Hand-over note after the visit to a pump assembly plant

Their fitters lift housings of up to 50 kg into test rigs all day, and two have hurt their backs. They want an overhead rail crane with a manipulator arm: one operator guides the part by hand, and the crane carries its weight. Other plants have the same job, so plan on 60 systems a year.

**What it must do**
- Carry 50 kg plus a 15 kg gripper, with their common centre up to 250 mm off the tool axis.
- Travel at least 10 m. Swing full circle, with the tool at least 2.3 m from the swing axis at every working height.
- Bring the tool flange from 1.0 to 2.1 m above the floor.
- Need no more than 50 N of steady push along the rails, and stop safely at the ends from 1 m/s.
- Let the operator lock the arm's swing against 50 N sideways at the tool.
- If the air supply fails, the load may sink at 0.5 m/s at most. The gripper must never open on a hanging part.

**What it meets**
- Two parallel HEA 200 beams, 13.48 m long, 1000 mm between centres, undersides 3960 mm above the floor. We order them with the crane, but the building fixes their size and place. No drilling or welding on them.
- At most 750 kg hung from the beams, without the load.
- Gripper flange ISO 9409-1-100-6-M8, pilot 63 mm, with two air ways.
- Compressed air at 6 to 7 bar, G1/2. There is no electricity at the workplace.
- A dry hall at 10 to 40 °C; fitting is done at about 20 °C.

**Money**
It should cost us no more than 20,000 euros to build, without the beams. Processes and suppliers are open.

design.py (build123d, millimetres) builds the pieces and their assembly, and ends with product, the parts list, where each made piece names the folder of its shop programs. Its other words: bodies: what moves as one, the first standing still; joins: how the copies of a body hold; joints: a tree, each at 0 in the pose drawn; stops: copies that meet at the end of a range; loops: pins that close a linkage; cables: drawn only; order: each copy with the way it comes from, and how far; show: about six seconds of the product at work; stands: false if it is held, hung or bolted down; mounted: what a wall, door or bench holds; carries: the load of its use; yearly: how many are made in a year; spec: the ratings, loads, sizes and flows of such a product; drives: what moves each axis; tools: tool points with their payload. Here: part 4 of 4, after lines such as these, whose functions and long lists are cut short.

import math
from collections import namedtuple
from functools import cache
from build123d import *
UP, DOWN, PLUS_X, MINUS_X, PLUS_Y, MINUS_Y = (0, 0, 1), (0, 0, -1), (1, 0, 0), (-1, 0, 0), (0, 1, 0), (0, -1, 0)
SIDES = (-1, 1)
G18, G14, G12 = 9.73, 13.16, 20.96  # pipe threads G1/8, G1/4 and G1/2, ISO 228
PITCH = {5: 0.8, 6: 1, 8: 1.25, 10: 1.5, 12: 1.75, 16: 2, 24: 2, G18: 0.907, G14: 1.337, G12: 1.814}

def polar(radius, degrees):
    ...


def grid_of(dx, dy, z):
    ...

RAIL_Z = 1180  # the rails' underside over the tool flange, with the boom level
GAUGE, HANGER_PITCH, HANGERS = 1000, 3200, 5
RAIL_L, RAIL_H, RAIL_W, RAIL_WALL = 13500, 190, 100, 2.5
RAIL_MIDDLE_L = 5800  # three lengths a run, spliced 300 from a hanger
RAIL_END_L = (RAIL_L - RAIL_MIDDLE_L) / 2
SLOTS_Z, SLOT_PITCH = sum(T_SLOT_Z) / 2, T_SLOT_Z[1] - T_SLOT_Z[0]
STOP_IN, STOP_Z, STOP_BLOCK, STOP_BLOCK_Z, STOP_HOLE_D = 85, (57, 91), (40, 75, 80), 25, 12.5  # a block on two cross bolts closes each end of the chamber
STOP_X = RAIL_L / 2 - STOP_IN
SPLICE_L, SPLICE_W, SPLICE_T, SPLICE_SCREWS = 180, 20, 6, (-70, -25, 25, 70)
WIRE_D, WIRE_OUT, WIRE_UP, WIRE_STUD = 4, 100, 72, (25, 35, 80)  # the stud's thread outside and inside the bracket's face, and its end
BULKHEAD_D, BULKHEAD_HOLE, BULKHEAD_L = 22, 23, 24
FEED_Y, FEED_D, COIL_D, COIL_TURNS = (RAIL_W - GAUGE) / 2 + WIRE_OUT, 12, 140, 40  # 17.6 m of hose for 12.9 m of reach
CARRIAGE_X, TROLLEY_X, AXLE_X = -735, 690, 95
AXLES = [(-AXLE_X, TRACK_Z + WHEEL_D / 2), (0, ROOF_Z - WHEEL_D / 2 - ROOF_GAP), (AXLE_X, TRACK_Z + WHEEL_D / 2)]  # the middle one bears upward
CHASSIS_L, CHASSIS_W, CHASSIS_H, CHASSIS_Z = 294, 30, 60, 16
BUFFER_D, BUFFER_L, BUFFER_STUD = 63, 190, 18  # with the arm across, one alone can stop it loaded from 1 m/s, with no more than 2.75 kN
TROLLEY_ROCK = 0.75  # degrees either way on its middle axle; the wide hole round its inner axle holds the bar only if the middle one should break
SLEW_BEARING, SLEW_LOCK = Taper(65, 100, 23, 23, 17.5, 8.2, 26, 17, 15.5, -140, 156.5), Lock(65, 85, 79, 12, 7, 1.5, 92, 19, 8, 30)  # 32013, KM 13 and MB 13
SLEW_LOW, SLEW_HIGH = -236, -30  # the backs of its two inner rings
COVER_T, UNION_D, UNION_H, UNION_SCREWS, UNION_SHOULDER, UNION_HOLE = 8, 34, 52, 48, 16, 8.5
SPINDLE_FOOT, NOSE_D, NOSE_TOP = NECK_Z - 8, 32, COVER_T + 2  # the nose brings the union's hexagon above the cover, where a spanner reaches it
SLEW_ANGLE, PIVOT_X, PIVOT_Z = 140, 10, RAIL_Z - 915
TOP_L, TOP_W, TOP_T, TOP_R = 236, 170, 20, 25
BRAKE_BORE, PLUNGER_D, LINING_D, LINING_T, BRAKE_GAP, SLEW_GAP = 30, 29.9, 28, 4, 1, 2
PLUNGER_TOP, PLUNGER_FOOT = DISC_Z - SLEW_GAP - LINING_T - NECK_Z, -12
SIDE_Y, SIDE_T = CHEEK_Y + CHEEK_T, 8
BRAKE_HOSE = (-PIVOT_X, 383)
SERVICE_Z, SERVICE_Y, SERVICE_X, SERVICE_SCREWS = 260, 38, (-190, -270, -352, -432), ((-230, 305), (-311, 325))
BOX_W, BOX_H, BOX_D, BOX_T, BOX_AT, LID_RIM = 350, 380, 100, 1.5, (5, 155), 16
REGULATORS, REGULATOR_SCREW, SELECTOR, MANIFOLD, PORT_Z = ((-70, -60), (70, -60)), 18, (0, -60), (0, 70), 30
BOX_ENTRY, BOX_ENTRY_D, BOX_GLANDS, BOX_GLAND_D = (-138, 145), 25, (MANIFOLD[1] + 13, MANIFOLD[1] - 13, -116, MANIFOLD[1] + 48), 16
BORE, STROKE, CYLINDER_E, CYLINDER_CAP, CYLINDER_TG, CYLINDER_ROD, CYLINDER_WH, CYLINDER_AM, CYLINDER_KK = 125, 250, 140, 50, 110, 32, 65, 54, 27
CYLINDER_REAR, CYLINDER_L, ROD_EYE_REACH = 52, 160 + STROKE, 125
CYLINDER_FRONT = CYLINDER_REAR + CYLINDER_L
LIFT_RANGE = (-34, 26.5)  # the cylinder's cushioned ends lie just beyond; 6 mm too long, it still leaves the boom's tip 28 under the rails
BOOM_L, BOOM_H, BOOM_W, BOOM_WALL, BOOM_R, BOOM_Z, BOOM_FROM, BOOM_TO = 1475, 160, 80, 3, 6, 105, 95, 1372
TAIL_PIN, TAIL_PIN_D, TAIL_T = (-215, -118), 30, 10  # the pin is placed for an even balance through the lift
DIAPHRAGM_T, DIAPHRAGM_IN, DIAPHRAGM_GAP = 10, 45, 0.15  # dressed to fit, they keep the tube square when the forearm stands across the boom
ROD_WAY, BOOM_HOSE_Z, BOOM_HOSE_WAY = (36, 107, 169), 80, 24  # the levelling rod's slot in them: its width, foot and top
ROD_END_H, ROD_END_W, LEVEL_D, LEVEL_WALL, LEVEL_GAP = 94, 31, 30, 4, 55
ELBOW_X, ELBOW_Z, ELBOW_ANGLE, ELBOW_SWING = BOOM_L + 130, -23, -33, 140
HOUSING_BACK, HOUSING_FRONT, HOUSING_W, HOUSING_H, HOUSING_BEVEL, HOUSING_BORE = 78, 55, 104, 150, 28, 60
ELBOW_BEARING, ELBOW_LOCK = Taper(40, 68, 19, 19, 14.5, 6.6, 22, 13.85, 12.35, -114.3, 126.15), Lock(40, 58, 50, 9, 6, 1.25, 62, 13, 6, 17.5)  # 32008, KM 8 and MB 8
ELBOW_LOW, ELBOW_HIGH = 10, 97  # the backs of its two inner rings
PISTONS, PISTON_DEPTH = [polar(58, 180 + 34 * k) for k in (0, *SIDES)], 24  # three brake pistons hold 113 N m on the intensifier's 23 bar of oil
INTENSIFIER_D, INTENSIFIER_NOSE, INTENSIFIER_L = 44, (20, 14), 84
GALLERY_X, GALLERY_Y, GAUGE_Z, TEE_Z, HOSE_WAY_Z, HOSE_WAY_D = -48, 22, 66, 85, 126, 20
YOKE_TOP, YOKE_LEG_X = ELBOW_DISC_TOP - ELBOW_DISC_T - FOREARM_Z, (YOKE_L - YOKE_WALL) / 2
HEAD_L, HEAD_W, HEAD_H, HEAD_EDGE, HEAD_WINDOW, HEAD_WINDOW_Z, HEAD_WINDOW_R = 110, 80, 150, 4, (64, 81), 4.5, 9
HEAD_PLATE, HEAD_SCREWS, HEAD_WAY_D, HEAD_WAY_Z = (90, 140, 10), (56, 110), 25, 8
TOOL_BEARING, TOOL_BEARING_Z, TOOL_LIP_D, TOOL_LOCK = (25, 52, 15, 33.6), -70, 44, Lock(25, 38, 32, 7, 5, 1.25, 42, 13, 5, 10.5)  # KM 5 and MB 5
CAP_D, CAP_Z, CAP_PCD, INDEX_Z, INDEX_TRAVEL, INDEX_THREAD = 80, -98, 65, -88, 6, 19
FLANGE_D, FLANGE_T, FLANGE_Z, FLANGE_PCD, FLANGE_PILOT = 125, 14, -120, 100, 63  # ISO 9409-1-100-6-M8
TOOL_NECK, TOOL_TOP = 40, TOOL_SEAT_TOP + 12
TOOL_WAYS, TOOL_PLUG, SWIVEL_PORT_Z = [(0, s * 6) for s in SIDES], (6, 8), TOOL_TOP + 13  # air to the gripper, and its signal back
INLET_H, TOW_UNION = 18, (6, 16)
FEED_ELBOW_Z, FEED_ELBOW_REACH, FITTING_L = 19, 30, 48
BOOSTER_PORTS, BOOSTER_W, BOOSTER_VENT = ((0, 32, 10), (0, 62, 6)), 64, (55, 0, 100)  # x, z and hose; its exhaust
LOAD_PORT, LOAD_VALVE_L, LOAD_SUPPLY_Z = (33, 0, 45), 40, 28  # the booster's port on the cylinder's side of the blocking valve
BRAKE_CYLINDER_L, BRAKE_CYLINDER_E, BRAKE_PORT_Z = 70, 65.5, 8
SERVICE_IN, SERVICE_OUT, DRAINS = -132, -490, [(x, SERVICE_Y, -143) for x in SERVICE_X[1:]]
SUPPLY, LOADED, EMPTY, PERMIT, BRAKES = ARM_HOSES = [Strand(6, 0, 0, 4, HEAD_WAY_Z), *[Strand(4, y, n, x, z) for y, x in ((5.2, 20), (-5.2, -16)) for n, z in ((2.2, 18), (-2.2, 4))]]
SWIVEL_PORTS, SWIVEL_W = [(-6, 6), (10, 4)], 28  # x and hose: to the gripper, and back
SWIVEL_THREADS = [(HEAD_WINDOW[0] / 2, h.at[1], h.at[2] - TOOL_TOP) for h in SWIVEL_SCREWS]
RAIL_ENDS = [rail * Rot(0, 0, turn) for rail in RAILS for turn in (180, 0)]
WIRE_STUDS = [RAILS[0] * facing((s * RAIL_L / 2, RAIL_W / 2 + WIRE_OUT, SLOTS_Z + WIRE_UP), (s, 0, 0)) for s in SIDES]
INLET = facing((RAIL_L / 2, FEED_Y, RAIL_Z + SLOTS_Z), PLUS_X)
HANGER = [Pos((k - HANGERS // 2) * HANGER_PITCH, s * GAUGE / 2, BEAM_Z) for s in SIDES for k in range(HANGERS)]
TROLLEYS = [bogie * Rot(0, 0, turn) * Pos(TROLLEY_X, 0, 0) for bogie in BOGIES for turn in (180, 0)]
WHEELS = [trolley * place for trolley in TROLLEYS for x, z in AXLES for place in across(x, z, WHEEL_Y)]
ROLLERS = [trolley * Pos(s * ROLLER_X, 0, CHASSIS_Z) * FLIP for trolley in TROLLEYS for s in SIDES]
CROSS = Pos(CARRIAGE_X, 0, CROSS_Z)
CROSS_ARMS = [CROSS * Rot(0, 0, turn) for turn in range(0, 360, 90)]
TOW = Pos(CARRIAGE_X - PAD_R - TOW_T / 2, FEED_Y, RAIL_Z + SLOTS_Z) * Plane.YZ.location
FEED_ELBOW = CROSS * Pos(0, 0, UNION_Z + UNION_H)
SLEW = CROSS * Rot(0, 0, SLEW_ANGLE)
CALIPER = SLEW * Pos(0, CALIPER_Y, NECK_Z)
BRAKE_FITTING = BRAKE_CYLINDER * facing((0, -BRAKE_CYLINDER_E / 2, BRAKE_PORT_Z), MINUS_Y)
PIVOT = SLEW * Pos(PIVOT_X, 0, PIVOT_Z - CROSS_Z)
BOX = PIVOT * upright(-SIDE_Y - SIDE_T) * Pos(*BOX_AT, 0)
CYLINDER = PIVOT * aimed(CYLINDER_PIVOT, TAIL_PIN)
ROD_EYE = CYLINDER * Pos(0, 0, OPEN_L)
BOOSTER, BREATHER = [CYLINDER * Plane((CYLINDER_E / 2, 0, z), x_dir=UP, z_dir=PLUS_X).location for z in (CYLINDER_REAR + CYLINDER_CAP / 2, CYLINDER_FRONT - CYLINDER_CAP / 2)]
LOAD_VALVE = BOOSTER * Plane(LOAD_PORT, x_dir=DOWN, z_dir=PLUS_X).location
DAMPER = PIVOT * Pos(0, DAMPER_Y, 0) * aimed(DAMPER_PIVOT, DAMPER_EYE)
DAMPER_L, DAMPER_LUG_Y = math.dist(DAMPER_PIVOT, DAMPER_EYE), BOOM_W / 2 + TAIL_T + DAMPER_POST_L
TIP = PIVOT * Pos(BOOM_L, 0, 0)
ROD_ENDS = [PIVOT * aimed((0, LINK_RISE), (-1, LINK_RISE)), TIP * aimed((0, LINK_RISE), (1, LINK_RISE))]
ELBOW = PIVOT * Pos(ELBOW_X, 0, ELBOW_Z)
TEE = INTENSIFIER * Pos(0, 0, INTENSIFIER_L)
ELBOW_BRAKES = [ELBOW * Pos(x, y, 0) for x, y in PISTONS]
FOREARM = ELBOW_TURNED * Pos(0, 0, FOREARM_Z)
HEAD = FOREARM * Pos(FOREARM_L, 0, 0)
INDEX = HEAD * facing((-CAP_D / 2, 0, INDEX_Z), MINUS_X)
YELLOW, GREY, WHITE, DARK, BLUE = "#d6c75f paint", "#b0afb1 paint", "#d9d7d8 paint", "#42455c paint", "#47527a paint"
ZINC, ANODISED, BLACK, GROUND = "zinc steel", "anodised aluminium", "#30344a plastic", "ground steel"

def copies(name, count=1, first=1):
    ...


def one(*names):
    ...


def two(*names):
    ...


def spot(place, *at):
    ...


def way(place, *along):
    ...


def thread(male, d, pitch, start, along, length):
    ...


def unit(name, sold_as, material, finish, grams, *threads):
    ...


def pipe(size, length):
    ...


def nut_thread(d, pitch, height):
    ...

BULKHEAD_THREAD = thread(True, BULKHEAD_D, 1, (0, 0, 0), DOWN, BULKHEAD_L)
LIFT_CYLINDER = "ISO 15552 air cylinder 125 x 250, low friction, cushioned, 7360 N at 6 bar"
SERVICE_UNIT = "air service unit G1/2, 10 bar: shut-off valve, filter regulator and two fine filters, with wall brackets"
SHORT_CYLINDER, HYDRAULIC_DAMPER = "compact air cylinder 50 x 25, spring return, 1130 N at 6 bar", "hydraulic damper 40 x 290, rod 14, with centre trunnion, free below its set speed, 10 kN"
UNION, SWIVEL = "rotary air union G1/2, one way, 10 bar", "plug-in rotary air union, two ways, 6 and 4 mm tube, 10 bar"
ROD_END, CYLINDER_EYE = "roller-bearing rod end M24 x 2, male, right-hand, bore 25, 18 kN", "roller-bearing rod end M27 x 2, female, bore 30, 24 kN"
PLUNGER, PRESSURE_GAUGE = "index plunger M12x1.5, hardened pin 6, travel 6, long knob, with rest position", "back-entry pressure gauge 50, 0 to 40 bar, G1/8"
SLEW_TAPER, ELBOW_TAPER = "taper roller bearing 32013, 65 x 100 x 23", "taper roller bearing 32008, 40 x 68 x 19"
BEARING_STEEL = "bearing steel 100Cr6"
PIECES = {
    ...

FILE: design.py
    **unit("Square nut", "square slot nut M8, 20 x 20 x 5", "steel", ZINC, 14, thread(False, 8, 1.25, (0, 0, 0), DOWN, 5)),
    **unit("Wire stud", "swaged stud terminal M8 on 4 mm wire rope", "stainless steel", "stainless steel", 31, thread(True, 8, 1.25, (0, 0, WIRE_STUD[0]), DOWN, sum(WIRE_STUD[:2]))),
    **unit("Air inlet", "bulkhead push-in connector, G1/2 female to 12 mm tube, 10 bar", "brass", "nickel", 100, BULKHEAD_THREAD, thread(False, G12, PITCH[G12], (0, 0, INLET_H), DOWN, 14)),
    **unit("Tow union", "bulkhead push-in union, 12 mm tube, 10 bar", "brass", "nickel", 100, BULKHEAD_THREAD),
    **unit("Bulkhead nut", "bulkhead nut M22 x 1", "brass", "nickel", 11, nut_thread(BULKHEAD_D, 1, 5)),
    **unit("Feed elbow", "push-in pneumatic elbow G1/2, 12 mm tube, 10 bar", "brass", "nickel", 60, pipe(G12, 9)),
    **unit("Spindle fitting", "non-return valve G1/2 to push-in 10 mm tube, opening toward the tube, 1000 l/min, 10 bar", "brass", "nickel", 120, pipe(G12, 9)),
    **unit("Slew bearing cup", SLEW_TAPER, BEARING_STEEL, GROUND, 170), **unit("Slew bearing cone", SLEW_TAPER, BEARING_STEEL, GROUND, 460),
    **unit("Elbow bearing cup", ELBOW_TAPER, BEARING_STEEL, GROUND, 89), **unit("Elbow bearing cone", ELBOW_TAPER, BEARING_STEEL, GROUND, 181),
    **unit("Slew seal", "rotary shaft seal 80 x 100 x 10, type A, nbr", "rubber NBR", "black rubber", 60),
    **unit("Elbow seal", "rotary shaft seal 50 x 68 x 8, type A, nbr", "rubber NBR", "black rubber", 28),
    **unit("Elbow cover", "bore sealing cap 68 x 8, nbr", "rubber NBR", "black rubber", 30),
    **unit("Slew nut", "shaft nut KM 13, M65 x 2", "steel", "blackened steel", 200, nut_thread(SLEW_LOCK.d, 2, SLEW_LOCK.height)), **unit("Slew tab washer", "tab washer MB 13", "steel", "steel", 30),
    **unit("Elbow nut", "shaft nut KM 8, M40 x 1.5", "steel", "blackened steel", 85, nut_thread(ELBOW_LOCK.d, 1.5, ELBOW_LOCK.height)), **unit("Elbow tab washer", "tab washer MB 8", "steel", "steel", 13),
    **unit("Tool nut", "shaft nut KM 5, M25 x 1.5", "steel", "blackened steel", 28, nut_thread(TOOL_LOCK.d, 1.5, TOOL_LOCK.height)), **unit("Tool tab washer", "tab washer MB 5", "steel", "steel", 6),
    **unit("Needle bearing", "drawn cup needle bearing HK2530-2RS, 25 x 32 x 30, 45 kN static", BEARING_STEEL, "bright steel", 48),
    **unit("Shim ring", "shim ring 25 x 35 x 1, steel, DIN 988", "steel", "steel", 3.7),
    **unit("Thrust washer", "composite thrust washer 26 x 44 x 1.5", "steel with sintered bronze and PTFE lining", "tin-plated steel", 11),
    **unit("Lug bush", "flanged composite bush 20 x 23 x 16.5, flange 30", "steel with sintered bronze and PTFE lining", "tin-plated steel", 16),
    **unit("Damper bush", "flanged composite bush 12 x 14 x 9, flange 20", "steel with sintered bronze and PTFE lining", "tin-plated steel", 4),
    **unit("Pin washer", "large or penny washer M10, 40 x 1.5, zinc steel", "steel", "#c9ba58 zinc", 14),
    **unit("Tail washer", "large or penny washer ISO7093 M12, 37 x 3, zinc steel", "steel", "#c9ba58 zinc", 22),
    **unit("Rod end", ROD_END, "steel", ZINC, 481, thread(True, 24, 2, (0, 0, -ROD_END_H), UP, 57)), **unit("Rod end ball", ROD_END, BEARING_STEEL, "chrome", 169),
    **unit("Rod eye", CYLINDER_EYE, "steel", "blackened steel", 950, thread(False, 27, 2, (0, 0, -110), UP, 51)), **unit("Rod eye ball", CYLINDER_EYE, BEARING_STEEL, "chrome", 260),
    **unit("Rod eye nut", "thin hexagon nut ISO 8675 M27 x 2", "steel", "blackened steel", 90, nut_thread(27, 2, 13.5)),
    **unit("Cylinder barrel", LIFT_CYLINDER, "aluminium", ANODISED, 7500, *[thread(False, 12, 1.75, at, UP, 20) for at in grid_of(CYLINDER_TG, CYLINDER_TG, CYLINDER_REAR)],
           *[thread(False, G12, PITCH[G12], (CYLINDER_E / 2, 0, z), MINUS_X, 14) for z in (CYLINDER_REAR + CYLINDER_CAP / 2, CYLINDER_FRONT - CYLINDER_CAP / 2)]),
    **unit("Piston rod", LIFT_CYLINDER, "chromed steel C45", "chrome", 3760, thread(True, 27, 2, (0, 0, CYLINDER_FRONT + CYLINDER_WH), UP, CYLINDER_AM)),
    **unit("Booster", "pilot-operated booster relay G1/2 with an adjustable blocking valve, set to shut below 5.5 bar of supply or 1.5 bar of pilot, 10 bar", "aluminium", GREY, 900, pipe(G12, 12),
           thread(False, G12, PITCH[G12], BOOSTER_VENT, MINUS_X, 14), thread(False, G18, PITCH[G18], LOAD_PORT, MINUS_X, 9)),
    **unit("Load valve", "adjustable pressure threshold valve 3/2, open below its setting, G1/8, 4 mm tube, 10 bar", "aluminium", ANODISED, 55, pipe(G18, 6)),
    **unit("Exhaust silencer", "adjustable exhaust throttle with silencer G1/2", "PA6", BLACK, 60, pipe(G12, 12)),
    **unit("Breather", "angled breather silencer G1/2", "PA6", BLACK, 45, pipe(G12, 12)),
    **unit("Damper body", HYDRAULIC_DAMPER, "steel", ZINC, 1900), **unit("Damper rod", HYDRAULIC_DAMPER, "chromed steel C45", "chrome", 530),
    **unit("Brake cylinder", SHORT_CYLINDER, "aluminium", ANODISED, 593, thread(False, G18, PITCH[G18], (0, -BRAKE_CYLINDER_E / 2, BRAKE_PORT_Z), PLUS_Y, 7.5)),
    **unit("Brake rod", SHORT_CYLINDER, "stainless steel", "stainless steel", 94, thread(False, 10, 1.5, (0, 0, BRAKE_CYLINDER_L + TOP_T + PLUNGER_FOOT), DOWN, 16)),
    **unit("Brake lining", "moulded friction pad 28 x 4, friction 0.4 on steel", "phenolic friction material", BLACK, 5),
    **unit("Brake fitting", "straight push-in connector G1/8, 4 mm tube, 10 bar", "brass", "nickel", 9, pipe(G18, 6)),
    **unit("Brake tee", "push-in branch tee G1/8, 4 mm tube, 10 bar", "brass", BLACK, 14, pipe(G18, 6)),
    **unit("Intensifier", "air-over-oil intensifier 4 : 1, 5 cm3, spring return, with bleed screw, G1/4 out and G1/8 in", "aluminium", ANODISED, 290, pipe(G14, 10),
           thread(False, G18, PITCH[G18], (0, 0, INTENSIFIER_L), DOWN, 9)),
    **unit("Gauge case", PRESSURE_GAUGE, "steel", DARK, 85, pipe(G18, 9)), **unit("Gauge dial", PRESSURE_GAUGE, "aluminium", GREY, 4),
    **unit("Union body", UNION, "aluminium", ANODISED, 130, thread(False, G12, PITCH[G12], (0, 0, UNION_H), DOWN, 14)),
    **unit("Union rotor", UNION, "stainless steel", "stainless steel", 90, pipe(G12, 12)),
    **unit("Service unit", SERVICE_UNIT, "aluminium", "#c4c3c5 paint", 2600, *[thread(False, G18, PITCH[G18], at, UP, 10) for at in DRAINS]),
    **unit("Service knob", SERVICE_UNIT, "PA6", BLACK, 50), **unit("Service drain", "automatic condensate drain G1/8, 10 bar", "PA6", BLACK, 15, pipe(G18, 8)),
    **unit("Box standoff", "male-female hexagon standoff M6 x 98.5 + 9, 10 across flats", "steel", ZINC, 66, thread(True, 6, 1, (0, 0, 0), DOWN, 9), thread(False, 6, 1, (0, 0, BOX_D - BOX_T), DOWN, 14)),
    **unit("Regulator", "precision air regulator 0.1 to 7 bar with gauge in its knob, 6 mm tube", "aluminium", DARK, 330),
    **unit("Selector valve", "selector valve with two pilots, spring-centred with all ports shut, 10 bar, 6 mm tube", "aluminium", ANODISED, 150),
    **unit("Manifold", "air distributor block, 10 bar, two 10 mm, three 6 mm and one 4 mm push-in ports", "aluminium", ANODISED, 380),
    **unit("Entry grommet", "push-fit rubber grommet for a 25 mm hole, 25 x 19, 1.5 mm panel", "rubber", "black rubber", 2.4),
    **unit("Hose grommet", "push-fit rubber grommet for a 16 mm hole, 16 x 12, 1.5 mm panel", "rubber", "black rubber", 1.2),
    **unit("Hand valves", "pneumatic grip interlock block with shrouded grip and release buttons, brake selector and non-return valves, 10 bar", "aluminium", ANODISED, 720),
    **unit("Swivel rotor", SWIVEL, "stainless steel", "stainless steel", 28), **unit("Swivel body", SWIVEL, "aluminium", ANODISED, 70, *[thread(False, 5, 0.8, at, MINUS_X, 10) for at in SWIVEL_THREADS]),
    **unit("Index body", PLUNGER, "steel", "blackened steel", 75, thread(True, 12, 1.5, (0, 0, 0), DOWN, INDEX_THREAD)), **unit("Index pin", PLUNGER, "hardened steel", "bright steel", 110),
    **unit("Tube plug", "round tube plug 55 x 4, domed", "TPE", BLACK, 35), **unit("Hose bush", "push-in flanged rubber bush for a 22 mm hole, bore 17, 10 long", "rubber", "black rubber", 3),
}

WHEEL_COUNT, ROLLER_COUNT, HANGER_COUNT, PISTON_COPIES = len(WHEELS), len(ROLLERS), len(HANGER), range(1, len(PISTONS) + 1)
TROLLEY_PARTS = {"Trolley chassis": 1, "End buffer": 1, "Axle": 3, "Roller screw": 2, "Wheel shim": 6, "Wheel bearing inner": 6, "Wheel circlip": 6}
BODIES = {
    "runway": [],
    "carriage": [*two("Load bar", "Bearer", "Slew bearing cup", "Union screw"), *[copy for name in ("Saddle", "Hanging pad", "Top chord", "Lower chord", "Tip plate", "Cover screw") for copy in copies(name, 4)],
                 *copies("Cross web", 8), *copies("Saddle screw", 16), *copies("Disc screw", 6), "Bulkhead nut-2",
                 *one("Hub", "Slew seal", "Slew disc", "Hub cover", "Union body", "Feed elbow", "Tow arm", "Tow union")],
    **{f"trolley {k + 1}": [copy for name, count in TROLLEY_PARTS.items() for copy in copies(name, count, k * count + 1)] for k in range(len(TROLLEYS))},
    **{f"wheel {k}": [f"Wheel-{k}", f"Wheel bearing outer-{k}"] for k in range(1, WHEEL_COUNT + 1)},
    **{f"roller {k}": [f"Guide roller-{k}"] for k in range(1, ROLLER_COUNT + 1)},
    "column": [*one("Slew spindle", "Slew tab washer", "Slew nut", "Union rotor", "Spindle fitting", "Column top", "Near side plate", "Far side plate", "Cylinder pin", "Damper screw", "Caliper", "Brake lining", "Brake cylinder",
                    "Brake fitting", "Service unit", "Service knob", "Valve box", "Selector valve", "Manifold", "Entry grommet", "Box lid", "Rod end ball"),
               *two("Slew bearing cone", "Column cheek", "Column web", "Column pin", "Column spacer", "Thrust washer", "Shim ring", "Pin washer", "Pin screw", "Service screw", "Regulator"),
               *copies("Spindle screw", 8), *copies("Side screw", 14), *copies("Caliper screw", 4), *copies("Service drain", 3), *copies("Box standoff", 4), *copies("Valve screw", 8),
               *copies("Hose grommet", 4), *copies("Lid screw", 4)],
    "slew brake": ["Brake lining-2", *one("Brake plunger", "Brake rod")],
    "boom": [*one("Boom tube", "Root boss", "Tip boss", "Root sleeve", "Tip sleeve", "Tail pin", "Damper lug", "Rod eye ball"), *copies("Needle bearing", 4),
             *two("Diaphragm", "Tail plate", "Tip cheek", "Tail spacer", "Tail washer", "Tail screw", "Damper post", "Damper bush", "Lug screw")],
    "levelling rod": ["Levelling rod-1", *two("Rod end", "Rod end nut")],
    "cylinder": [*one("Cylinder barrel", "Cylinder foot", "Booster", "Load valve", "Exhaust silencer", "Breather"), *two("Cylinder lug", "Lug bush"), *copies("Foot screw", 4)],
    "piston rod": one("Piston rod", "Rod eye nut", "Rod eye"),
    "damper": ["Damper body-1"],
    "damper rod": ["Damper rod-1"],
    "elbow": [*one("Bracket back", "Stop arm", "Elbow housing", "Elbow seal", "Elbow cover", "Gauge case", "Gauge dial", "Intensifier", "Brake tee"), "Rod end ball-2",
              *two("Bracket side", "Tip pin", "Tip spacer", "Elbow bearing cup", "Housing dowel", "Elbow buffer"), *copies("Thrust washer", 2, 3), *copies("Shim ring", 2, 3), *copies("Pin washer", 4, 3), *copies("Pin screw", 4, 3),
              *copies("Housing screw", 4), *copies("Grease plug", 3)],
    **{f"elbow brake {k}": [f"Brake piston-{k}", f"Piston ring-{k}", f"Brake lining-{k + 2}"] for k in PISTON_COPIES},
    "forearm": [*one("Elbow spindle", "Elbow tab washer", "Elbow nut", "Elbow disc", "Stop lug", "Yoke", "Forearm tube", "Tube plug", "Hose bush", "Tube socket", "Head plate", "Tool head", "Bearing cap", "Hand valves",
                     "Index body", "Swivel body"), *two("Elbow bearing cone", "Yoke cap", "Yoke pin", "Tool bearing outer", "Hand valve screw", "Swivel screw"),
                *copies("Yoke washer", 6), *copies("Yoke screw", 6), *copies("Cap screw", 4), *copies("Head screw", 4), *copies("Bearing cap screw", 4)],
    "index pin": ["Index pin-1"],
    "tool flange": [*one("Tool spindle", "Tool tab washer", "Tool nut", "Swivel rotor"), *two("Tool bearing inner")],
}


def joined(how, first, others):
    return [[first, other, how] for other in others]


# Welds are MAG fillets. Screws are grade 8.8 or better; those in the ends of pins, the yoke's, the bearing cap's, the shoulder screws, the buffers and the set screws go in with thread-locking compound
JOINS = [
    *[j for k in range(1, HANGER_COUNT + 1) for j in (
        joined("weld", f"Post-{k}", [f"Crossbar-{k}", f"Foot plate-{k}", *copies("Gusset", 2, 2 * k - 1)]) + joined("weld", f"Crossbar-{k}", copies("Gusset", 2, 2 * k - 1))
        + joined("weld", f"Foot plate-{k}", [f"Weld nut-{k}"]))],
    *[[f"Wheel-{k}", f"Wheel bearing outer-{k}", "overmould"] for k in range(1, WHEEL_COUNT + 1)],
    *[[f"Axle-{(k + 1) // 2}", f"Wheel circlip-{k}", "snap"] for k in range(1, WHEEL_COUNT + 1)],
    *[j for bar in two("Load bar") for j in joined("weld", bar, two("Bearer"))], ["Bearer-1", "Tow arm-1", "weld"],
    *[[beam, f"Saddle-{k}", "weld"] for k, beam in enumerate(("Bearer-2", "Load bar-2", "Bearer-1", "Load bar-1"), 1)],
    *[j for k in (1, 2) for j in joined("press", f"Middle rail-{k}", copies("Track pin", 4, 4 * k - 3))], *joined("press", "Elbow spindle-1", two("Yoke pin")),
    *joined("weld", "Hub-1", copies("Top chord", 4) + copies("Lower chord", 4) + copies("Cross web", 8)),
    *[j for k in range(1, 5) for chord in ("Top chord", "Lower chord") for j in joined("weld", f"{chord}-{k}", [f"Tip plate-{k}", *copies("Cross web", 2, 2 * k - 1)])],
    *[j for k in range(1, 5) for j in joined("weld", f"Hanging pad-{k}", [f"Top chord-{k}", *copies("Cross web", 2, 2 * k - 1)])],
    *joined("press", "Hub-1", [*two("Slew bearing cup"), "Slew seal-1"]), *joined("press", "Slew spindle-1", two("Slew bearing cone")),
    *joined("rests", "Slew disc-1", copies("Disc screw", 6)),
    *joined("weld", "Column top-1", two("Column cheek", "Column web")), *[j for cheek in two("Column cheek") for j in joined("weld", cheek, two("Column web"))],
    ["Caliper-1", "Brake lining-1", "glue"], ["Brake plunger-1", "Brake lining-2", "glue"], *[[f"Brake piston-{k}", f"Brake lining-{k + 2}", "glue"] for k in PISTON_COPIES],
    *joined("snap", "Valve box-1", ["Entry grommet-1", *copies("Hose grommet", 4)]),
    ["Service unit-1", "Service knob-1", "press"], ["Gauge case-1", "Gauge dial-1", "glue"],  # these come fitted by the units' makers
    *joined("weld", "Cylinder foot-1", two("Cylinder lug")), *[[f"Cylinder lug-{k}", f"Lug bush-{k}", "press"] for k in (1, 2)],
    *joined("weld", "Boom tube-1", two("Diaphragm", "Tail plate", "Tip cheek")), *joined("weld", "Root boss-1", two("Tail plate")), *joined("weld", "Tip boss-1", two("Tip cheek")),
    *joined("press", "Root boss-1", copies("Needle bearing", 2)), *joined("press", "Tip boss-1", copies("Needle bearing", 2, 3)),
    ["Tail plate-1", "Damper bush-1", "press"], ["Damper lug-1", "Damper bush-2", "press"],
    *joined("weld", "Bracket back-1", [*two("Bracket side"), "Stop arm-1"]), ["Elbow disc-1", "Stop lug-1", "weld"],
    *joined("press", "Elbow housing-1", [*two("Elbow bearing cup", "Housing dowel"), "Elbow seal-1", "Elbow cover-1"]), *joined("press", "Elbow spindle-1", two("Elbow bearing cone")),
    *joined("weld", "Tube socket-1", one("Forearm tube", "Head plate")), *joined("press", "Forearm tube-1", one("Tube plug", "Hose bush")),
    *[j for cap in two("Yoke cap") for j in joined("clamp", "Forearm tube-1", [cap])],
]

PIN_WAY, ARM_Y = way(PIVOT, *MINUS_Y), way(PIVOT, *PLUS_Y)
TRAVEL = [s * (STOP_X - STOP_BLOCK[0] / 2 - BUFFER_L - CHASSIS_L / 2 - TROLLEY_X) - CARRIAGE_X for s in SIDES]
ELBOW_RANGE = [s * ELBOW_SWING - ELBOW_ANGLE for s in SIDES]


def joint(name, kind, on, moves, at, axis, span=None, **words):
    return {"name": name, "type": kind, "on": on, "moves": moves, "at": at, "axis": list(axis), **({"range": list(span)} if span else {}), **words}

JOINTS = [
    joint("travel", "slide", "runway", "carriage", spot(CROSS), PLUS_X, TRAVEL, holds_by="hand"),
    joint("slew", "hinge", "carriage", "column", spot(SLEW, 0, 0, SLEW_LOW), UP, holds_by="hand"),
    joint("lift", "hinge", "column", "boom", spot(PIVOT), PIN_WAY, LIFT_RANGE),
    joint("levelling", "hinge", "boom", "elbow", spot(TIP), ARM_Y),
    joint("elbow", "hinge", "elbow", "forearm", spot(ELBOW, 0, 0, ELBOW_LOW), UP, ELBOW_RANGE, holds_by="hand"),
    joint("tool swivel", "hinge", "forearm", "tool flange", spot(HEAD, 0, 0, TOOL_BEARING_Z), UP, holds_by="hand"),
    # These five and the levelling turn or slide only as far as the lift takes them
    joint("rod swing", "hinge", "column", "levelling rod", spot(ROD_ENDS[0]), PIN_WAY),
    joint("cylinder swing", "hinge", "column", "cylinder", spot(CYLINDER), PIN_WAY),
    joint("cylinder stroke", "slide", "cylinder", "piston rod", spot(CYLINDER, 0, 0, CYLINDER_FRONT), way(CYLINDER, *UP)),
    joint("damper swing", "hinge", "boom", "damper", spot(DAMPER), PIN_WAY),
    joint("damper stroke", "slide", "damper", "damper rod", spot(DAMPER), way(DAMPER, *UP)),
    joint("slew brake", "slide", "column", "slew brake", spot(CALIPER), UP, (0, SLEW_GAP), holds_by="load"),  # air pushes it on and lifts the disc onto the fixed pad; the cylinder's spring returns it
    *[joint(f"elbow brake {k}", "slide", "elbow", f"elbow brake {k}", spot(at), DOWN, (0, BRAKE_GAP), holds_by=[f"Piston ring-{k}", "Elbow housing-1"])
      for k, at in enumerate(ELBOW_BRAKES, 1)],  # vented, the intensifier's spring draws the oil back, and a piston stays where its seal holds it
    joint("tool lock", "slide", "forearm", "index pin", spot(INDEX), way(INDEX, *DOWN), (0, INDEX_TRAVEL), holds_by=one("Index pin", "Index body")),
    *[joint(f"trolley {k}", "hinge", "carriage", f"trolley {k}", spot(at, AXLES[1][0], 0, AXLES[1][1]), PLUS_Y, (-TROLLEY_ROCK, TROLLEY_ROCK), holds_by="load") for k, at in enumerate(TROLLEYS, 1)],
    *[joint(f"wheel {k + 1}", "hinge", f"trolley {k // 6 + 1}", f"wheel {k + 1}", spot(at), PLUS_Y) for k, at in enumerate(WHEELS)],
    *[joint(f"roller {k + 1}", "hinge", f"trolley {k // 2 + 1}", f"roller {k + 1}", spot(at), UP) for k, at in enumerate(ROLLERS)],
]


# ---------------------------------------------------------------- Hoses
def mark(body, at, along):
    return [body, [round(v, 2) for v in at], [round(v, 4) for v in along]]


def route(d, *runs):
    """Runs (body, place, corners) with their corners rounded; a corner may be (place, point). From one run to the next the hose hangs free."""
    through = []
    for body, place, corners in runs:
        points = [(at * Pos(*p)).position for at, p in (c if len(c) == 2 else (place, c) for c in corners)]
        ways = [(b - a).normalized() for a, b in zip(points, points[1:])]
        marks = [(points[0], ways[0])]
        for corner, before, after in zip(points[1:], ways, ways[1:]):
            reach = HOSE_BEND * d * math.tan(math.radians(before.get_angle(after)) / 2)
            marks += [(corner - before * reach, before), (corner + after * reach, after)] if reach > 0.01 else []
        through += [mark(body, at, along) for at, along in marks + [(points[-1], ways[-1])]]
    return through


def hose(d, *runs):
    return {"d": d, "finish": BLACK, "through": route(d, *runs)}


def coiled_hose():
    """Its turns hang on the wire and spread along it as the carriage goes; here they are all parked by the inlet"""
    def point(turn):
        opening, closing = min(turn, 1), min(COIL_TURNS - turn, 1)
        y, z = polar(COIL_D / 2 * min(opening, closing), 360 * turn)
        return Vector(RAIL_L / 2 - 100 - (FEED_D + 0.5) * turn - 200 * (opening + 1 - closing), FEED_Y + y, RAIL_Z + SLOTS_Z + WIRE_UP + (WIRE_D + FEED_D - COIL_D) / 2 + z)

    turns = [mark("runway", point(k / 4), (point((k + 0.5) / 4) - point((k - 0.5) / 4)).normalized()) for k in range(1, 4 * COIL_TURNS)]
    inlet, tow = ("runway", INLET, [(0, 0, 14 - BULKHEAD_L), (0, 0, -50)]), ("carriage", TOW, [(0, 0, 80), (0, 0, BULKHEAD_L - 14)])
    return {"d": FEED_D, "finish": BLACK, "through": route(FEED_D, inlet) + turns + route(FEED_D, tow)}


def in_box(*corners):
    """Corners in the valve box; they lie at the height of the ports unless they give their own."""
    return [(BOX, (*corner, PORT_Z)[:3]) for corner in corners]


def to_booster(port, out):
    x, z, _ = BOOSTER_PORTS[port]
    return "cylinder", BOOSTER, [(x + 70, -out, z), (x, -out, z), (x, 5 - BOOSTER_W / 2, z)]


def along_boom(h):
    return "boom", PIVOT, [(0, h.y, BOOM_HOSE_Z + h.n), (BOOM_TO - DIAPHRAGM_IN + 15, h.y, BOOM_HOSE_Z + h.n)]


def to_head(h, *before):
    """Through the elbow's hose way and spindle, and along the forearm to its port of the hand valves."""
    over, level = HOSE_WAY_Z + h.n, HEAD_WAY_Z + h.n
    return [("elbow", ELBOW, [*before, (-HOUSING_BACK - 55, h.y, over), (h.n, h.y, over), (h.n, h.y, ELBOW_HIGH)]),
            ("forearm", FOREARM, [(h.n, h.y, YOKE_TOP), (h.n, h.y, 3 + h.n), (HEAD, (-200, h.y, 3 + h.n)), (HEAD, (-100, h.y, level)), (HEAD, (h.x, h.y, level)),
                                  (HEAD, (h.x, 10 - HEAD_W / 2, h.z)), (HEAD, (h.x, -HEAD_W / 2 - 8, h.z))])]


def pilot(h, s):
    """From the selector, over the manifold and out through the box's back."""
    x, y, over, deep = ENTRY_X - 4, ENTRY_Y + 3 * s, 60 + 3 * s, -70 - 3 * s
    corners = in_box((s * 7, SELECTOR[1] + 22), (s * 7, -12), (s * 7, 14, over), (x, y, over), (x, y, deep), (x, 90, deep))
    return hose(h.d, ("column", PIVOT, corners), along_boom(h), *to_head(h))


# Air, 6 to 7 bar, comes in at the G1/2 inlet on the wire bracket; the full load balances at 5.4 bar, the gripper alone at 3. There are no electrics. All hoses are polyurethane
#   12 mm: inlet > coiled hose > tow arm > union > slew spindle
#   10 mm: non-return valve in the slew spindle's foot > service unit > manifold > booster, which fills the lift cylinder
#    6 mm: manifold > empty and loaded regulators > selector > booster's pilot; manifold > hand valves > swivel > gripper
#    4 mm: gripper's "part held" signal > swivel > hand valves > selector's two pilots; manifold > load valve > hand valves; hand valves > tee > intensifier and slew brake
# "Loaded" is given only while the gripper reports a part. The release button gives "empty", but the gripper opens only once the load valve finds the cylinder under 3.2 bar, the part set down.
# If a 4 mm pilot is lost the selector centres and keeps the pressure; the throttle holds any sinking to 0.4 m/s.
# The blocking valve shuts if the booster's pilot is lost, and before a failing supply falls to the pressure that carries the load.
# Non-return valves in the hand valves keep the gripper shut, and a set brake on, without the supply.
HOSE_BEND, BOX_Y = 3.2, -SIDE_Y - SIDE_T - PORT_Z
SERVICE_PORT_Y = SIDE_Y + SIDE_T + SERVICE_Y - 14
ENTRY_X, ENTRY_Y = BOX_ENTRY
HOSES = [
    {"d": WIRE_D, "finish": "stainless steel", "through": [mark("runway", spot(at, 0, 0, -WIRE_STUD[1] - 10), PLUS_X) for at in WIRE_STUDS]},  # the wire rope, tightened to 1 kN
    coiled_hose(),
    hose(FEED_D, ("carriage", FEED_ELBOW, [(TOW, (0, 0, 14 - sum(TOW_UNION))), (TOW, (0, 0, -70)), (TOW, (150, 0, -70)), (-150, 0, FEED_ELBOW_Z), (14 - FEED_ELBOW_REACH, 0, FEED_ELBOW_Z)])),
    hose(10, ("column", PIVOT, [(SLEW, (0, 0, SPINDLE_FOOT - FITTING_L + 14)), (-PIVOT_X, 0, SERVICE_Z), (SERVICE_IN, 0, SERVICE_Z), (SERVICE_IN, SERVICE_PORT_Y, SERVICE_Z)])),
    hose(10, ("column", PIVOT, [(SERVICE_OUT, SERVICE_PORT_Y, SERVICE_Z), (SERVICE_OUT, BOX_Y, SERVICE_Z), *in_box((-260, BOX_GLANDS[1]), (-47, BOX_GLANDS[1]))])),
    hose(10, ("column", PIVOT, [*in_box((-47, BOX_GLANDS[0]), (-235, BOX_GLANDS[0]), (-250, BOX_GLANDS[0] + 50))]), to_booster(0, -BOX_Y + 15)),
    *[hose(6, ("column", PIVOT, in_box((s * 20, MANIFOLD[1] - 22), (s * 20, 5), (s * 130, 5), (s * 130, SELECTOR[1]), (s * 92, SELECTOR[1])))) for s in SIDES],
    *[hose(6, ("column", PIVOT, in_box((s * 48, SELECTOR[1]), (s * 12, SELECTOR[1])))) for s in SIDES],
    hose(6, ("column", PIVOT, in_box((0, SELECTOR[1] - 22), (0, BOX_GLANDS[2]), (-215, BOX_GLANDS[2]), (-225, 40, PORT_Z + 25))), to_booster(1, -BOX_Y + 35)),
    hose(SUPPLY.d, ("column", PIVOT, in_box((20, MANIFOLD[1] + 22), (20, 128), (-90, 128), (ENTRY_X + 3, ENTRY_Y), (ENTRY_X + 3, ENTRY_Y, -58), (ENTRY_X + 3, 90, -58))), along_boom(SUPPLY), *to_head(SUPPLY)),
    pilot(LOADED, 1), pilot(EMPTY, -1),
    hose(4, ("column", PIVOT, in_box((-20, MANIFOLD[1] + 22), (-20, BOX_GLANDS[3]), (-205, BOX_GLANDS[3]), (-215, BOX_GLANDS[3] + 50))),
         ("cylinder", LOAD_VALVE, [(0, BOX_Y, LOAD_SUPPLY_Z + 60), (0, BOX_Y, LOAD_SUPPLY_Z), (0, -8, LOAD_SUPPLY_Z)])),
    hose(PERMIT.d, ("cylinder", LOAD_VALVE, [(0, 0, LOAD_VALVE_L - 4), (0, 0, LOAD_VALVE_L + 30)]), ("column", PIVOT, [(-230, -38, 330), (-155, -38, 280), (-155, -38, 240)]), along_boom(PERMIT), *to_head(PERMIT)),
    hose(BRAKES.d, *to_head(BRAKES, (TEE, (-5, 0, 21)), (TEE, (-32, 0, 21)), (TEE, (-32, TEE_Z - HOSE_WAY_Z - BRAKES.n, 21)))),
    hose(BRAKES.d, ("column", PIVOT, [(BRAKE_FITTING, (0, 0, 7)), (BRAKE_HOSE[0], 33, BRAKE_HOSE[1]), (-65, 33, 330), (-65, 33, 240)]), along_boom(BRAKES._replace(y=9.5, n=0)),
         ("elbow", TEE, [(32, -30, 21), (32, 0, 21), (5, 0, 21)])),
    *[hose(d, ("forearm", HEAD, [(x, -HEAD_W / 2 - 8, SWIVEL_PORT_Z), (x, 4 - SWIVEL_W / 2, SWIVEL_PORT_Z)])) for x, d in SWIVEL_PORTS],
]


# ---------------------------------------------------------------- Order of assembly
def put(names, along=None, travel=60, place=Pos()):
    return {"put": [names] if isinstance(names, str) else names, **({"from": way(place, *along), "travel": travel} if along else {})}


def built(name, steps, along=None, travel=60, place=Pos()):
    """Built aside, then put in."""
    return [{"group": name, "steps": steps}, put("@" + name, along, travel, place)]


def from_sides(name, travel=60, count=1, first=1):
    """Copies on the arm's near side, then as many on its far side."""
    return [put(copies(name, count, first + k * count), side, travel, PIVOT) for k, side in enumerate((PLUS_Y, MINUS_Y))]


def hanger_steps(k):
    ends = list(zip((2 * k - 1, 2 * k), (MINUS_Y, PLUS_Y)))
    return [put(f"Foot plate-{k}"), put(f"Weld nut-{k}", UP), put(f"Post-{k}", UP), put(f"Crossbar-{k}", UP), *[put(f"Gusset-{n}", side, 130) for n, side in ends],
            *[step for n, side in ends for step in built(f"clamp stud {n}", [put(f"Channel nut-{n}"), put(f"Clamp bolt-{n}", DOWN, 80)], side, 145)],
            *built(f"rod {k}", [put(f"Hanger rod-{k}"), put(f"Rod lock nut-{k}", UP, 80), put(f"Stirrup-{k}", DOWN), put(f"Ball nut-{k}", DOWN, 80)], DOWN)]


def rail_steps(k):
    anchors = [[f"Rail anchor-{n}", f"Anchor plate-{n}"] for n in range(HANGERS * k + 1, HANGERS * (k + 1) + 1)]
    steps = [put(f"Middle rail-{k + 1}"), put(anchors[2], PLUS_X, RAIL_MIDDLE_L / 2 + 100)]
    for n, out, inner, outer in ((2 * k, MINUS_X, anchors[1], anchors[0]), (2 * k + 1, PLUS_X, anchors[3], anchors[4])):
        steps += [put(copies("Track pin", 2, 2 * n + 1) + copies("Splice bar", 4, 4 * n + 1), out, SPLICE_L), put(f"End rail-{n + 1}", out, SPLICE_L), put(inner, out, RAIL_END_L), put(outer, out, 450)]
        for j, side in zip((2 * n, 2 * n + 1), (MINUS_Y, PLUS_Y)):
            steps += [put(f"Splice plate-{j + 1}", side, 30, RAIL_ENDS[n]), put(copies("Splice screw", 8, 8 * j + 1), side, 30, RAIL_ENDS[n])]
    return steps + [put(copies("Anchor screw", 2 * HANGERS, 2 * HANGERS * k + 1), UP)]


def trolley_steps(k, at):
    steps = [put(f"Trolley chassis-{k + 1}", DOWN), put(copies("Axle", 3, 3 * k + 1), PLUS_Y), put(f"End buffer-{k + 1}", PLUS_X, 30, at),
             put(copies("Guide roller", 2, 2 * k + 1), DOWN), put(copies("Roller screw", 2, 2 * k + 1), DOWN)]
    for n, side in zip(range(6 * k + 1, 6 * k + 7), (PLUS_Y, MINUS_Y) * 3):
        moulding = [put([f"Wheel bearing inner-{n}", f"Wheel bearing outer-{n}"]), put(f"Wheel-{n}", side, 30, at)]  # the wheel is moulded on, not pushed on
        steps += [put(f"Wheel shim-{n}", side, 30, at), *built(f"wheel set {n}", moulding, side, 30, at), put(f"Wheel circlip-{n}", side, 30, at)]
    return steps


def wire_steps(k, out, inward):
    return [put(copies("Square nut", 2, 2 * k + 1), out), put(f"Wire bracket-{k + 1}", PLUS_Y), put(copies("Wire bracket screw", 2, 2 * k + 1), PLUS_Y),
            *built(f"wire end {k + 1}", [put(f"Wire stud-{k + 1}"), put(f"Wire nut-{2 * k + 2}", out)], inward), put(f"Wire nut-{2 * k + 1}", out)]


FRAME_STEPS = [
    put("Load bar-1"), put(two("Bearer"), PLUS_Y), put("Load bar-2", PLUS_Y), put(copies("Saddle", 4), DOWN), put("Tow arm-1", UP), put("Tow union-1", MINUS_X), put("Bulkhead nut-2", PLUS_X),
    *[step for k, at in enumerate(TROLLEYS) for step in trolley_steps(k, at)]]
CROSS_STEPS = [
    put("Hub-1"),
    *[step for k, arm in enumerate(CROSS_ARMS, 1) for step in (
        put([f"Top chord-{k}", f"Lower chord-{k}"], PLUS_X, 60, arm), put(f"Cross web-{2 * k - 1}", PLUS_Y, 30, arm), put(f"Cross web-{2 * k}", MINUS_Y, 30, arm), put(f"Tip plate-{k}", PLUS_X, 30, arm))],
    put(copies("Hanging pad", 4), UP), put("Slew bearing cup-1", DOWN), put("Slew bearing cup-2", UP, 80), put("Slew bearing cone-1", DOWN), put("Slew seal-1", DOWN),
    put("Slew spindle-1", DOWN, 290), put("Slew bearing cone-2", UP, 80), put("Slew tab washer-1", UP), put("Slew nut-1", UP), put("Hub cover-1", UP), put(copies("Cover screw", 4), UP),
    put(one("Union rotor", "Union body"), UP), put(two("Union screw"), UP, 90), put("Feed elbow-1", UP), put("Spindle fitting-1", DOWN), put("Slew disc-1", DOWN, 120), put(copies("Disc screw", 6), DOWN)]
BOOM_STEPS = [
    put("Boom tube-1"), put("Diaphragm-1", MINUS_X, 70, PIVOT), put("Diaphragm-2", PLUS_X, 70, PIVOT), *from_sides("Tail plate"), *from_sides("Tip cheek"), put(one("Root boss", "Tip boss"), PLUS_Y, 130, PIVOT),
    put(["Needle bearing-1", "Needle bearing-3"], PLUS_Y, 60, PIVOT), put(one("Root sleeve", "Tip sleeve"), MINUS_Y, 120, PIVOT), put(["Needle bearing-2", "Needle bearing-4"], MINUS_Y, 60, PIVOT),
    put("Damper bush-1", PLUS_Y, 30, PIVOT), put("Levelling rod-1", PLUS_X, BOOM_L, PIVOT),
    *[step for k, at in enumerate(ROD_ENDS, 1) for step in built(f"rod end {k}", [put([f"Rod end-{k}", f"Rod end ball-{k}"]), put(f"Rod end nut-{k}", DOWN, 60, at)], UP, 60, at)]]
CYLINDER_STEPS = [
    put(one("Cylinder barrel", "Piston rod")),
    *built("cylinder mount", [put("Cylinder foot-1"), put(two("Cylinder lug"), DOWN, 30, CYLINDER), *from_sides("Lug bush", 30)], DOWN, 30, CYLINDER),
    put(copies("Foot screw", 4), DOWN, 60, CYLINDER), put(one("Booster", "Breather"), PLUS_X, 30, CYLINDER), put(one("Exhaust silencer", "Load valve"), UP, 30, CYLINDER),
    put("Rod eye nut-1", UP, 80, CYLINDER), put(one("Rod eye", "Rod eye ball"), UP, 80, CYLINDER)]
ELBOW_STEPS = [
    put("Elbow housing-1"), put("Elbow bearing cup-1", DOWN), put("Elbow bearing cup-2", UP, 90), put(two("Housing dowel"), MINUS_X, 40, PIVOT),
    *[step for k in PISTON_COPIES for step in built(f"piston {k}", [put(f"Brake piston-{k}"), put(f"Piston ring-{k}", UP, 20), put(f"Brake lining-{k + 2}", DOWN, 20)], DOWN)],
    put("Elbow bearing cone-1", DOWN), put("Elbow seal-1", DOWN), put("Elbow spindle-1", DOWN, 140), put("Elbow bearing cone-2", UP, 90), put("Elbow tab washer-1", UP, 70), put("Elbow nut-1", UP, 70), put("Elbow cover-1", UP),
    *built("brake disc", [put("Elbow disc-1"), put("Stop lug-1", DOWN, 30)], DOWN), put("Yoke-1", DOWN), put(two("Yoke pin"), DOWN), put(copies("Yoke washer", 6), DOWN), put(copies("Yoke screw", 6), DOWN),
    put(one("Gauge case", "Gauge dial"), PLUS_Y, 30, PIVOT), put(copies("Grease plug", 3), PLUS_Y, 30, PIVOT),
    *built("bracket", [put("Bracket back-1"), put("Stop arm-1", MINUS_X, 30, PIVOT), *from_sides("Bracket side")], MINUS_X, 60, PIVOT), put(copies("Housing screw", 4), MINUS_X, 60, PIVOT),
    put("Intensifier-1", MINUS_X, 60, PIVOT), put("Brake tee-1", MINUS_X, 30, PIVOT)]
HEAD_STEPS = [
    put("Tool head-1"), *[put([f"Tool bearing outer-{k}", f"Tool bearing inner-{k}"], DOWN) for k in (2, 1)], put("Bearing cap-1", DOWN), put(copies("Bearing cap screw", 4), DOWN),
    put("Tool spindle-1", DOWN, 100),
    *[{"put": names, "path": [[0, 0, 20], [100 * v for v in way(HEAD, *PLUS_Y)]]} for names in (one("Tool tab washer"), one("Tool nut"), one("Swivel rotor", "Swivel body"))], put(two("Swivel screw"), PLUS_X, 40, HEAD),
    put("Hand valves-1", MINUS_Y, 30, HEAD), put(two("Hand valve screw"), MINUS_Y, 60, HEAD), put(one("Index body", "Index pin"), MINUS_X, 40, HEAD)]
FOREARM_STEPS = [
    put("Forearm tube-1"), put("Tube socket-1", PLUS_X, 140, HEAD), put("Head plate-1", PLUS_X, 30, HEAD), put("Tube plug-1", MINUS_X, 40, HEAD), put("Hose bush-1", UP, 20),
    *built("tool head", HEAD_STEPS, PLUS_X, 160, HEAD), put(copies("Head screw", 4), MINUS_X, 40, HEAD)]
ARM_STEPS = [
    *built("cross", CROSS_STEPS),
    *built("column", [put("Column top-1"), put(two("Column cheek"), DOWN), put(two("Column web"), DOWN, 520)], DOWN), put(copies("Spindle screw", 8), DOWN),
    *built("caliper", [put("Caliper-1"), put("Brake lining-1", DOWN, 100)], PLUS_Y, 100, SLEW),
    *built("brake actuator", [put(one("Brake cylinder", "Brake rod")), put("Brake plunger-1", UP), put("Brake lining-2", UP), put("Brake fitting-1", MINUS_Y, 20, SLEW)], DOWN, 100),
    put(copies("Caliper screw", 4), DOWN, 120),
    *built("boom", BOOM_STEPS, PLUS_X, 420, PIVOT), put(two("Thrust washer"), DOWN, 120), put(two("Shim ring"), DOWN, 120), put("Column pin-1", PLUS_Y, 170, PIVOT),
    put(two("Column spacer"), MINUS_X, 150, PIVOT), put("Column pin-2", PLUS_Y, 170, PIVOT),
    put("Near side plate-1", PLUS_Y, 60, PIVOT), put("Far side plate-1", MINUS_Y, 60, PIVOT), *from_sides("Side screw", 40, 7),
    *built("lift cylinder", CYLINDER_STEPS, MINUS_X, 400, CYLINDER), put(two("Tail spacer"), MINUS_X, 80, CYLINDER), put(one("Cylinder pin", "Tail pin"), PLUS_Y, 180, PIVOT),
    *[step for name in ("Pin washer", "Pin screw", "Tail washer", "Tail screw") for step in from_sides(name, 40)],
    put(one("Damper body", "Damper rod"), PLUS_Y, 60, PIVOT), put(two("Damper post"), PLUS_Y, 60, PIVOT),
    *built("damper mount", [put("Damper lug-1"), put("Damper bush-2", MINUS_Y, 30, PIVOT)], PLUS_Y, 40, PIVOT), put(two("Lug screw") + ["Damper screw-1"], PLUS_Y, 90, PIVOT),
    *built("elbow", ELBOW_STEPS, PLUS_X, 220, PIVOT), put(copies("Thrust washer", 2, 3), DOWN), put(copies("Shim ring", 2, 3), DOWN), put(two("Tip spacer"), UP), put(two("Tip pin"), PLUS_Y, 140, PIVOT),
    *from_sides("Elbow buffer", 30),
    *[step for name in ("Pin washer", "Pin screw") for first in (3, 5) for step in from_sides(name, 40, first=first)],
    *built("forearm", FOREARM_STEPS, DOWN, 100), put(two("Yoke cap"), DOWN), put(copies("Cap screw", 4), DOWN, 80),
    put(one("Service unit", "Service knob"), PLUS_Y, 60, PIVOT), put(two("Service screw"), PLUS_Y, 30, PIVOT), put(copies("Service drain", 3), DOWN, 20),
    *built("valve box", [put("Valve box-1"), put("Entry grommet-1", UP, 20, BOX), put(copies("Hose grommet", 4), MINUS_X, 20, BOX)], UP, 60, BOX),
    put(copies("Box standoff", 4) + two("Regulator") + one("Selector valve", "Manifold"), UP, 120, BOX), put(copies("Valve screw", 8), UP, 120, BOX),
    put("Box lid-1", UP, 60, BOX), put(copies("Lid screw", 4), UP, 30, BOX)]
ORDER = [
    put(two("Beam")),
    *[step for k in range(1, HANGER_COUNT + 1) for step in built(f"hanger {k}", hanger_steps(k), DOWN, 100)],
    *[put(copies(name, 2 * HANGER_COUNT), UP) for name in ("Flange clamp", "Clamp washer", "Clamp nut")],
    *[step for k in range(2) for step in built(f"rail {k + 1}", rail_steps(k), DOWN, 100)],
    put(copies("Hanger bolt", HANGER_COUNT), MINUS_Y, 80), put(copies("Hanger nut", HANGER_COUNT), PLUS_Y),
    *built("carriage frame", FRAME_STEPS, MINUS_X, RAIL_L / 2 + 400),
    *[step for k, end in enumerate(RAIL_ENDS) for step in (
        put(f"Stop block-{k + 1}", PLUS_X, 120, end), put(copies("Stop bolt", 2, 2 * k + 1), PLUS_Y, 140, end), put(copies("Stop nut", 2, 2 * k + 1), MINUS_Y, 40, end))],
    *wire_steps(0, MINUS_X, PLUS_X), *wire_steps(1, PLUS_X, MINUS_X), put("Air inlet-1", PLUS_X), put("Bulkhead nut-1", MINUS_X),
    *built("arm", ARM_STEPS, DOWN, 100), put(copies("Saddle screw", 16), DOWN),
]

LIFT_TORQUE = math.pi * (BORE / 2) ** 2 * 0.1 * math.hypot(*TAIL_PIN) / 1000  # N m a bar
product = {
    "name": "Overhead rail crane with air-balanced manipulator arm",
    "yearly": 60,
    "pieces": PIECES,
    "bodies": BODIES,
    "joins": JOINS,
    "joints": JOINTS,
    "loops": [{"between": ["levelling rod", "elbow"], "at": spot(ROD_ENDS[1]), "axis": PIN_WAY},  # the rod ends also align themselves by a few degrees
              {"between": ["piston rod", "boom"], "at": spot(ROD_EYE), "axis": PIN_WAY},
              {"between": ["damper rod", "column"], "at": spot(DAMPER, 0, 0, DAMPER_L), "axis": PIN_WAY}],
    "stops": [*[{"joint": "travel", "at": at, "between": [f"End buffer-{k}", f"Stop block-{k}"]} for k, at in enumerate(TRAVEL, 1)],
              *[{"joint": "elbow", "at": at, "between": ["Stop lug-1", f"Elbow buffer-{k}"]} for k, at in zip((2, 1), ELBOW_RANGE)],
              {"joint": "slew brake", "at": 0, "between": one("Brake rod", "Brake cylinder")},
              {"joint": "slew brake", "at": SLEW_GAP, "between": ["Brake lining-2", "Slew disc-1"]},
              *[{"joint": f"elbow brake {k}", "at": 0, "between": [f"Brake piston-{k}", "Elbow housing-1"]} for k in PISTON_COPIES],
              *[{"joint": f"elbow brake {k}", "at": BRAKE_GAP, "between": [f"Brake lining-{k + 2}", "Elbow disc-1"]} for k in PISTON_COPIES],
              {"joint": "tool lock", "at": INDEX_TRAVEL, "between": one("Index pin", "Index body")}],
    "drives": [{"joint": "lift", "by": one("Cylinder barrel", "Piston rod"), "rated": round(6 * LIFT_TORQUE), "peak": round(7 * LIFT_TORQUE), "speed": 19}],
    "tools": [{"on": "Tool spindle-1", "at": spot(HEAD, 0, 0, FLANGE_Z), "payload_kg": 65}],
    "carries": [{"on": ["Tool spindle-1"], "newtons": 640}],
    "cables": HOSES,
    "order": ORDER,
    "show": [{"move": {"travel": -1500, "lift": -30, "elbow": 60}, "seconds": 1.5},
             {"move": {"lift": 20, "tool swivel": 90}, "seconds": 1},
             {"move": {"travel": 4800, "slew": 170, "elbow": -70}, "seconds": 2.5},
             {"move": {"lift": -25, "tool swivel": 0}, "seconds": 1}],
    "stands": False,
    "mounted": two("Beam"),
    "spec": {"grams": 1740000,
             "flows": [{"of": "air", "bar": 7, "in": spot(FEED_ELBOW, 8 - FEED_ELBOW_REACH, 0, FEED_ELBOW_Z), "out": spot(CROSS, 0, 0, SPINDLE_FOOT - FITTING_L + 8), "bore": 8},
                       *[{"of": "air", "bar": 7, "in": spot(HEAD, x, y, TOOL_TOP - 12), "out": spot(HEAD, x, y, FLANGE_Z + 9), "bore": 4} for x, y in TOOL_WAYS]],
             "mates": [["Air inlet-1", "G1/2"], ["Tool spindle-1", "PCD 100"]]},
}
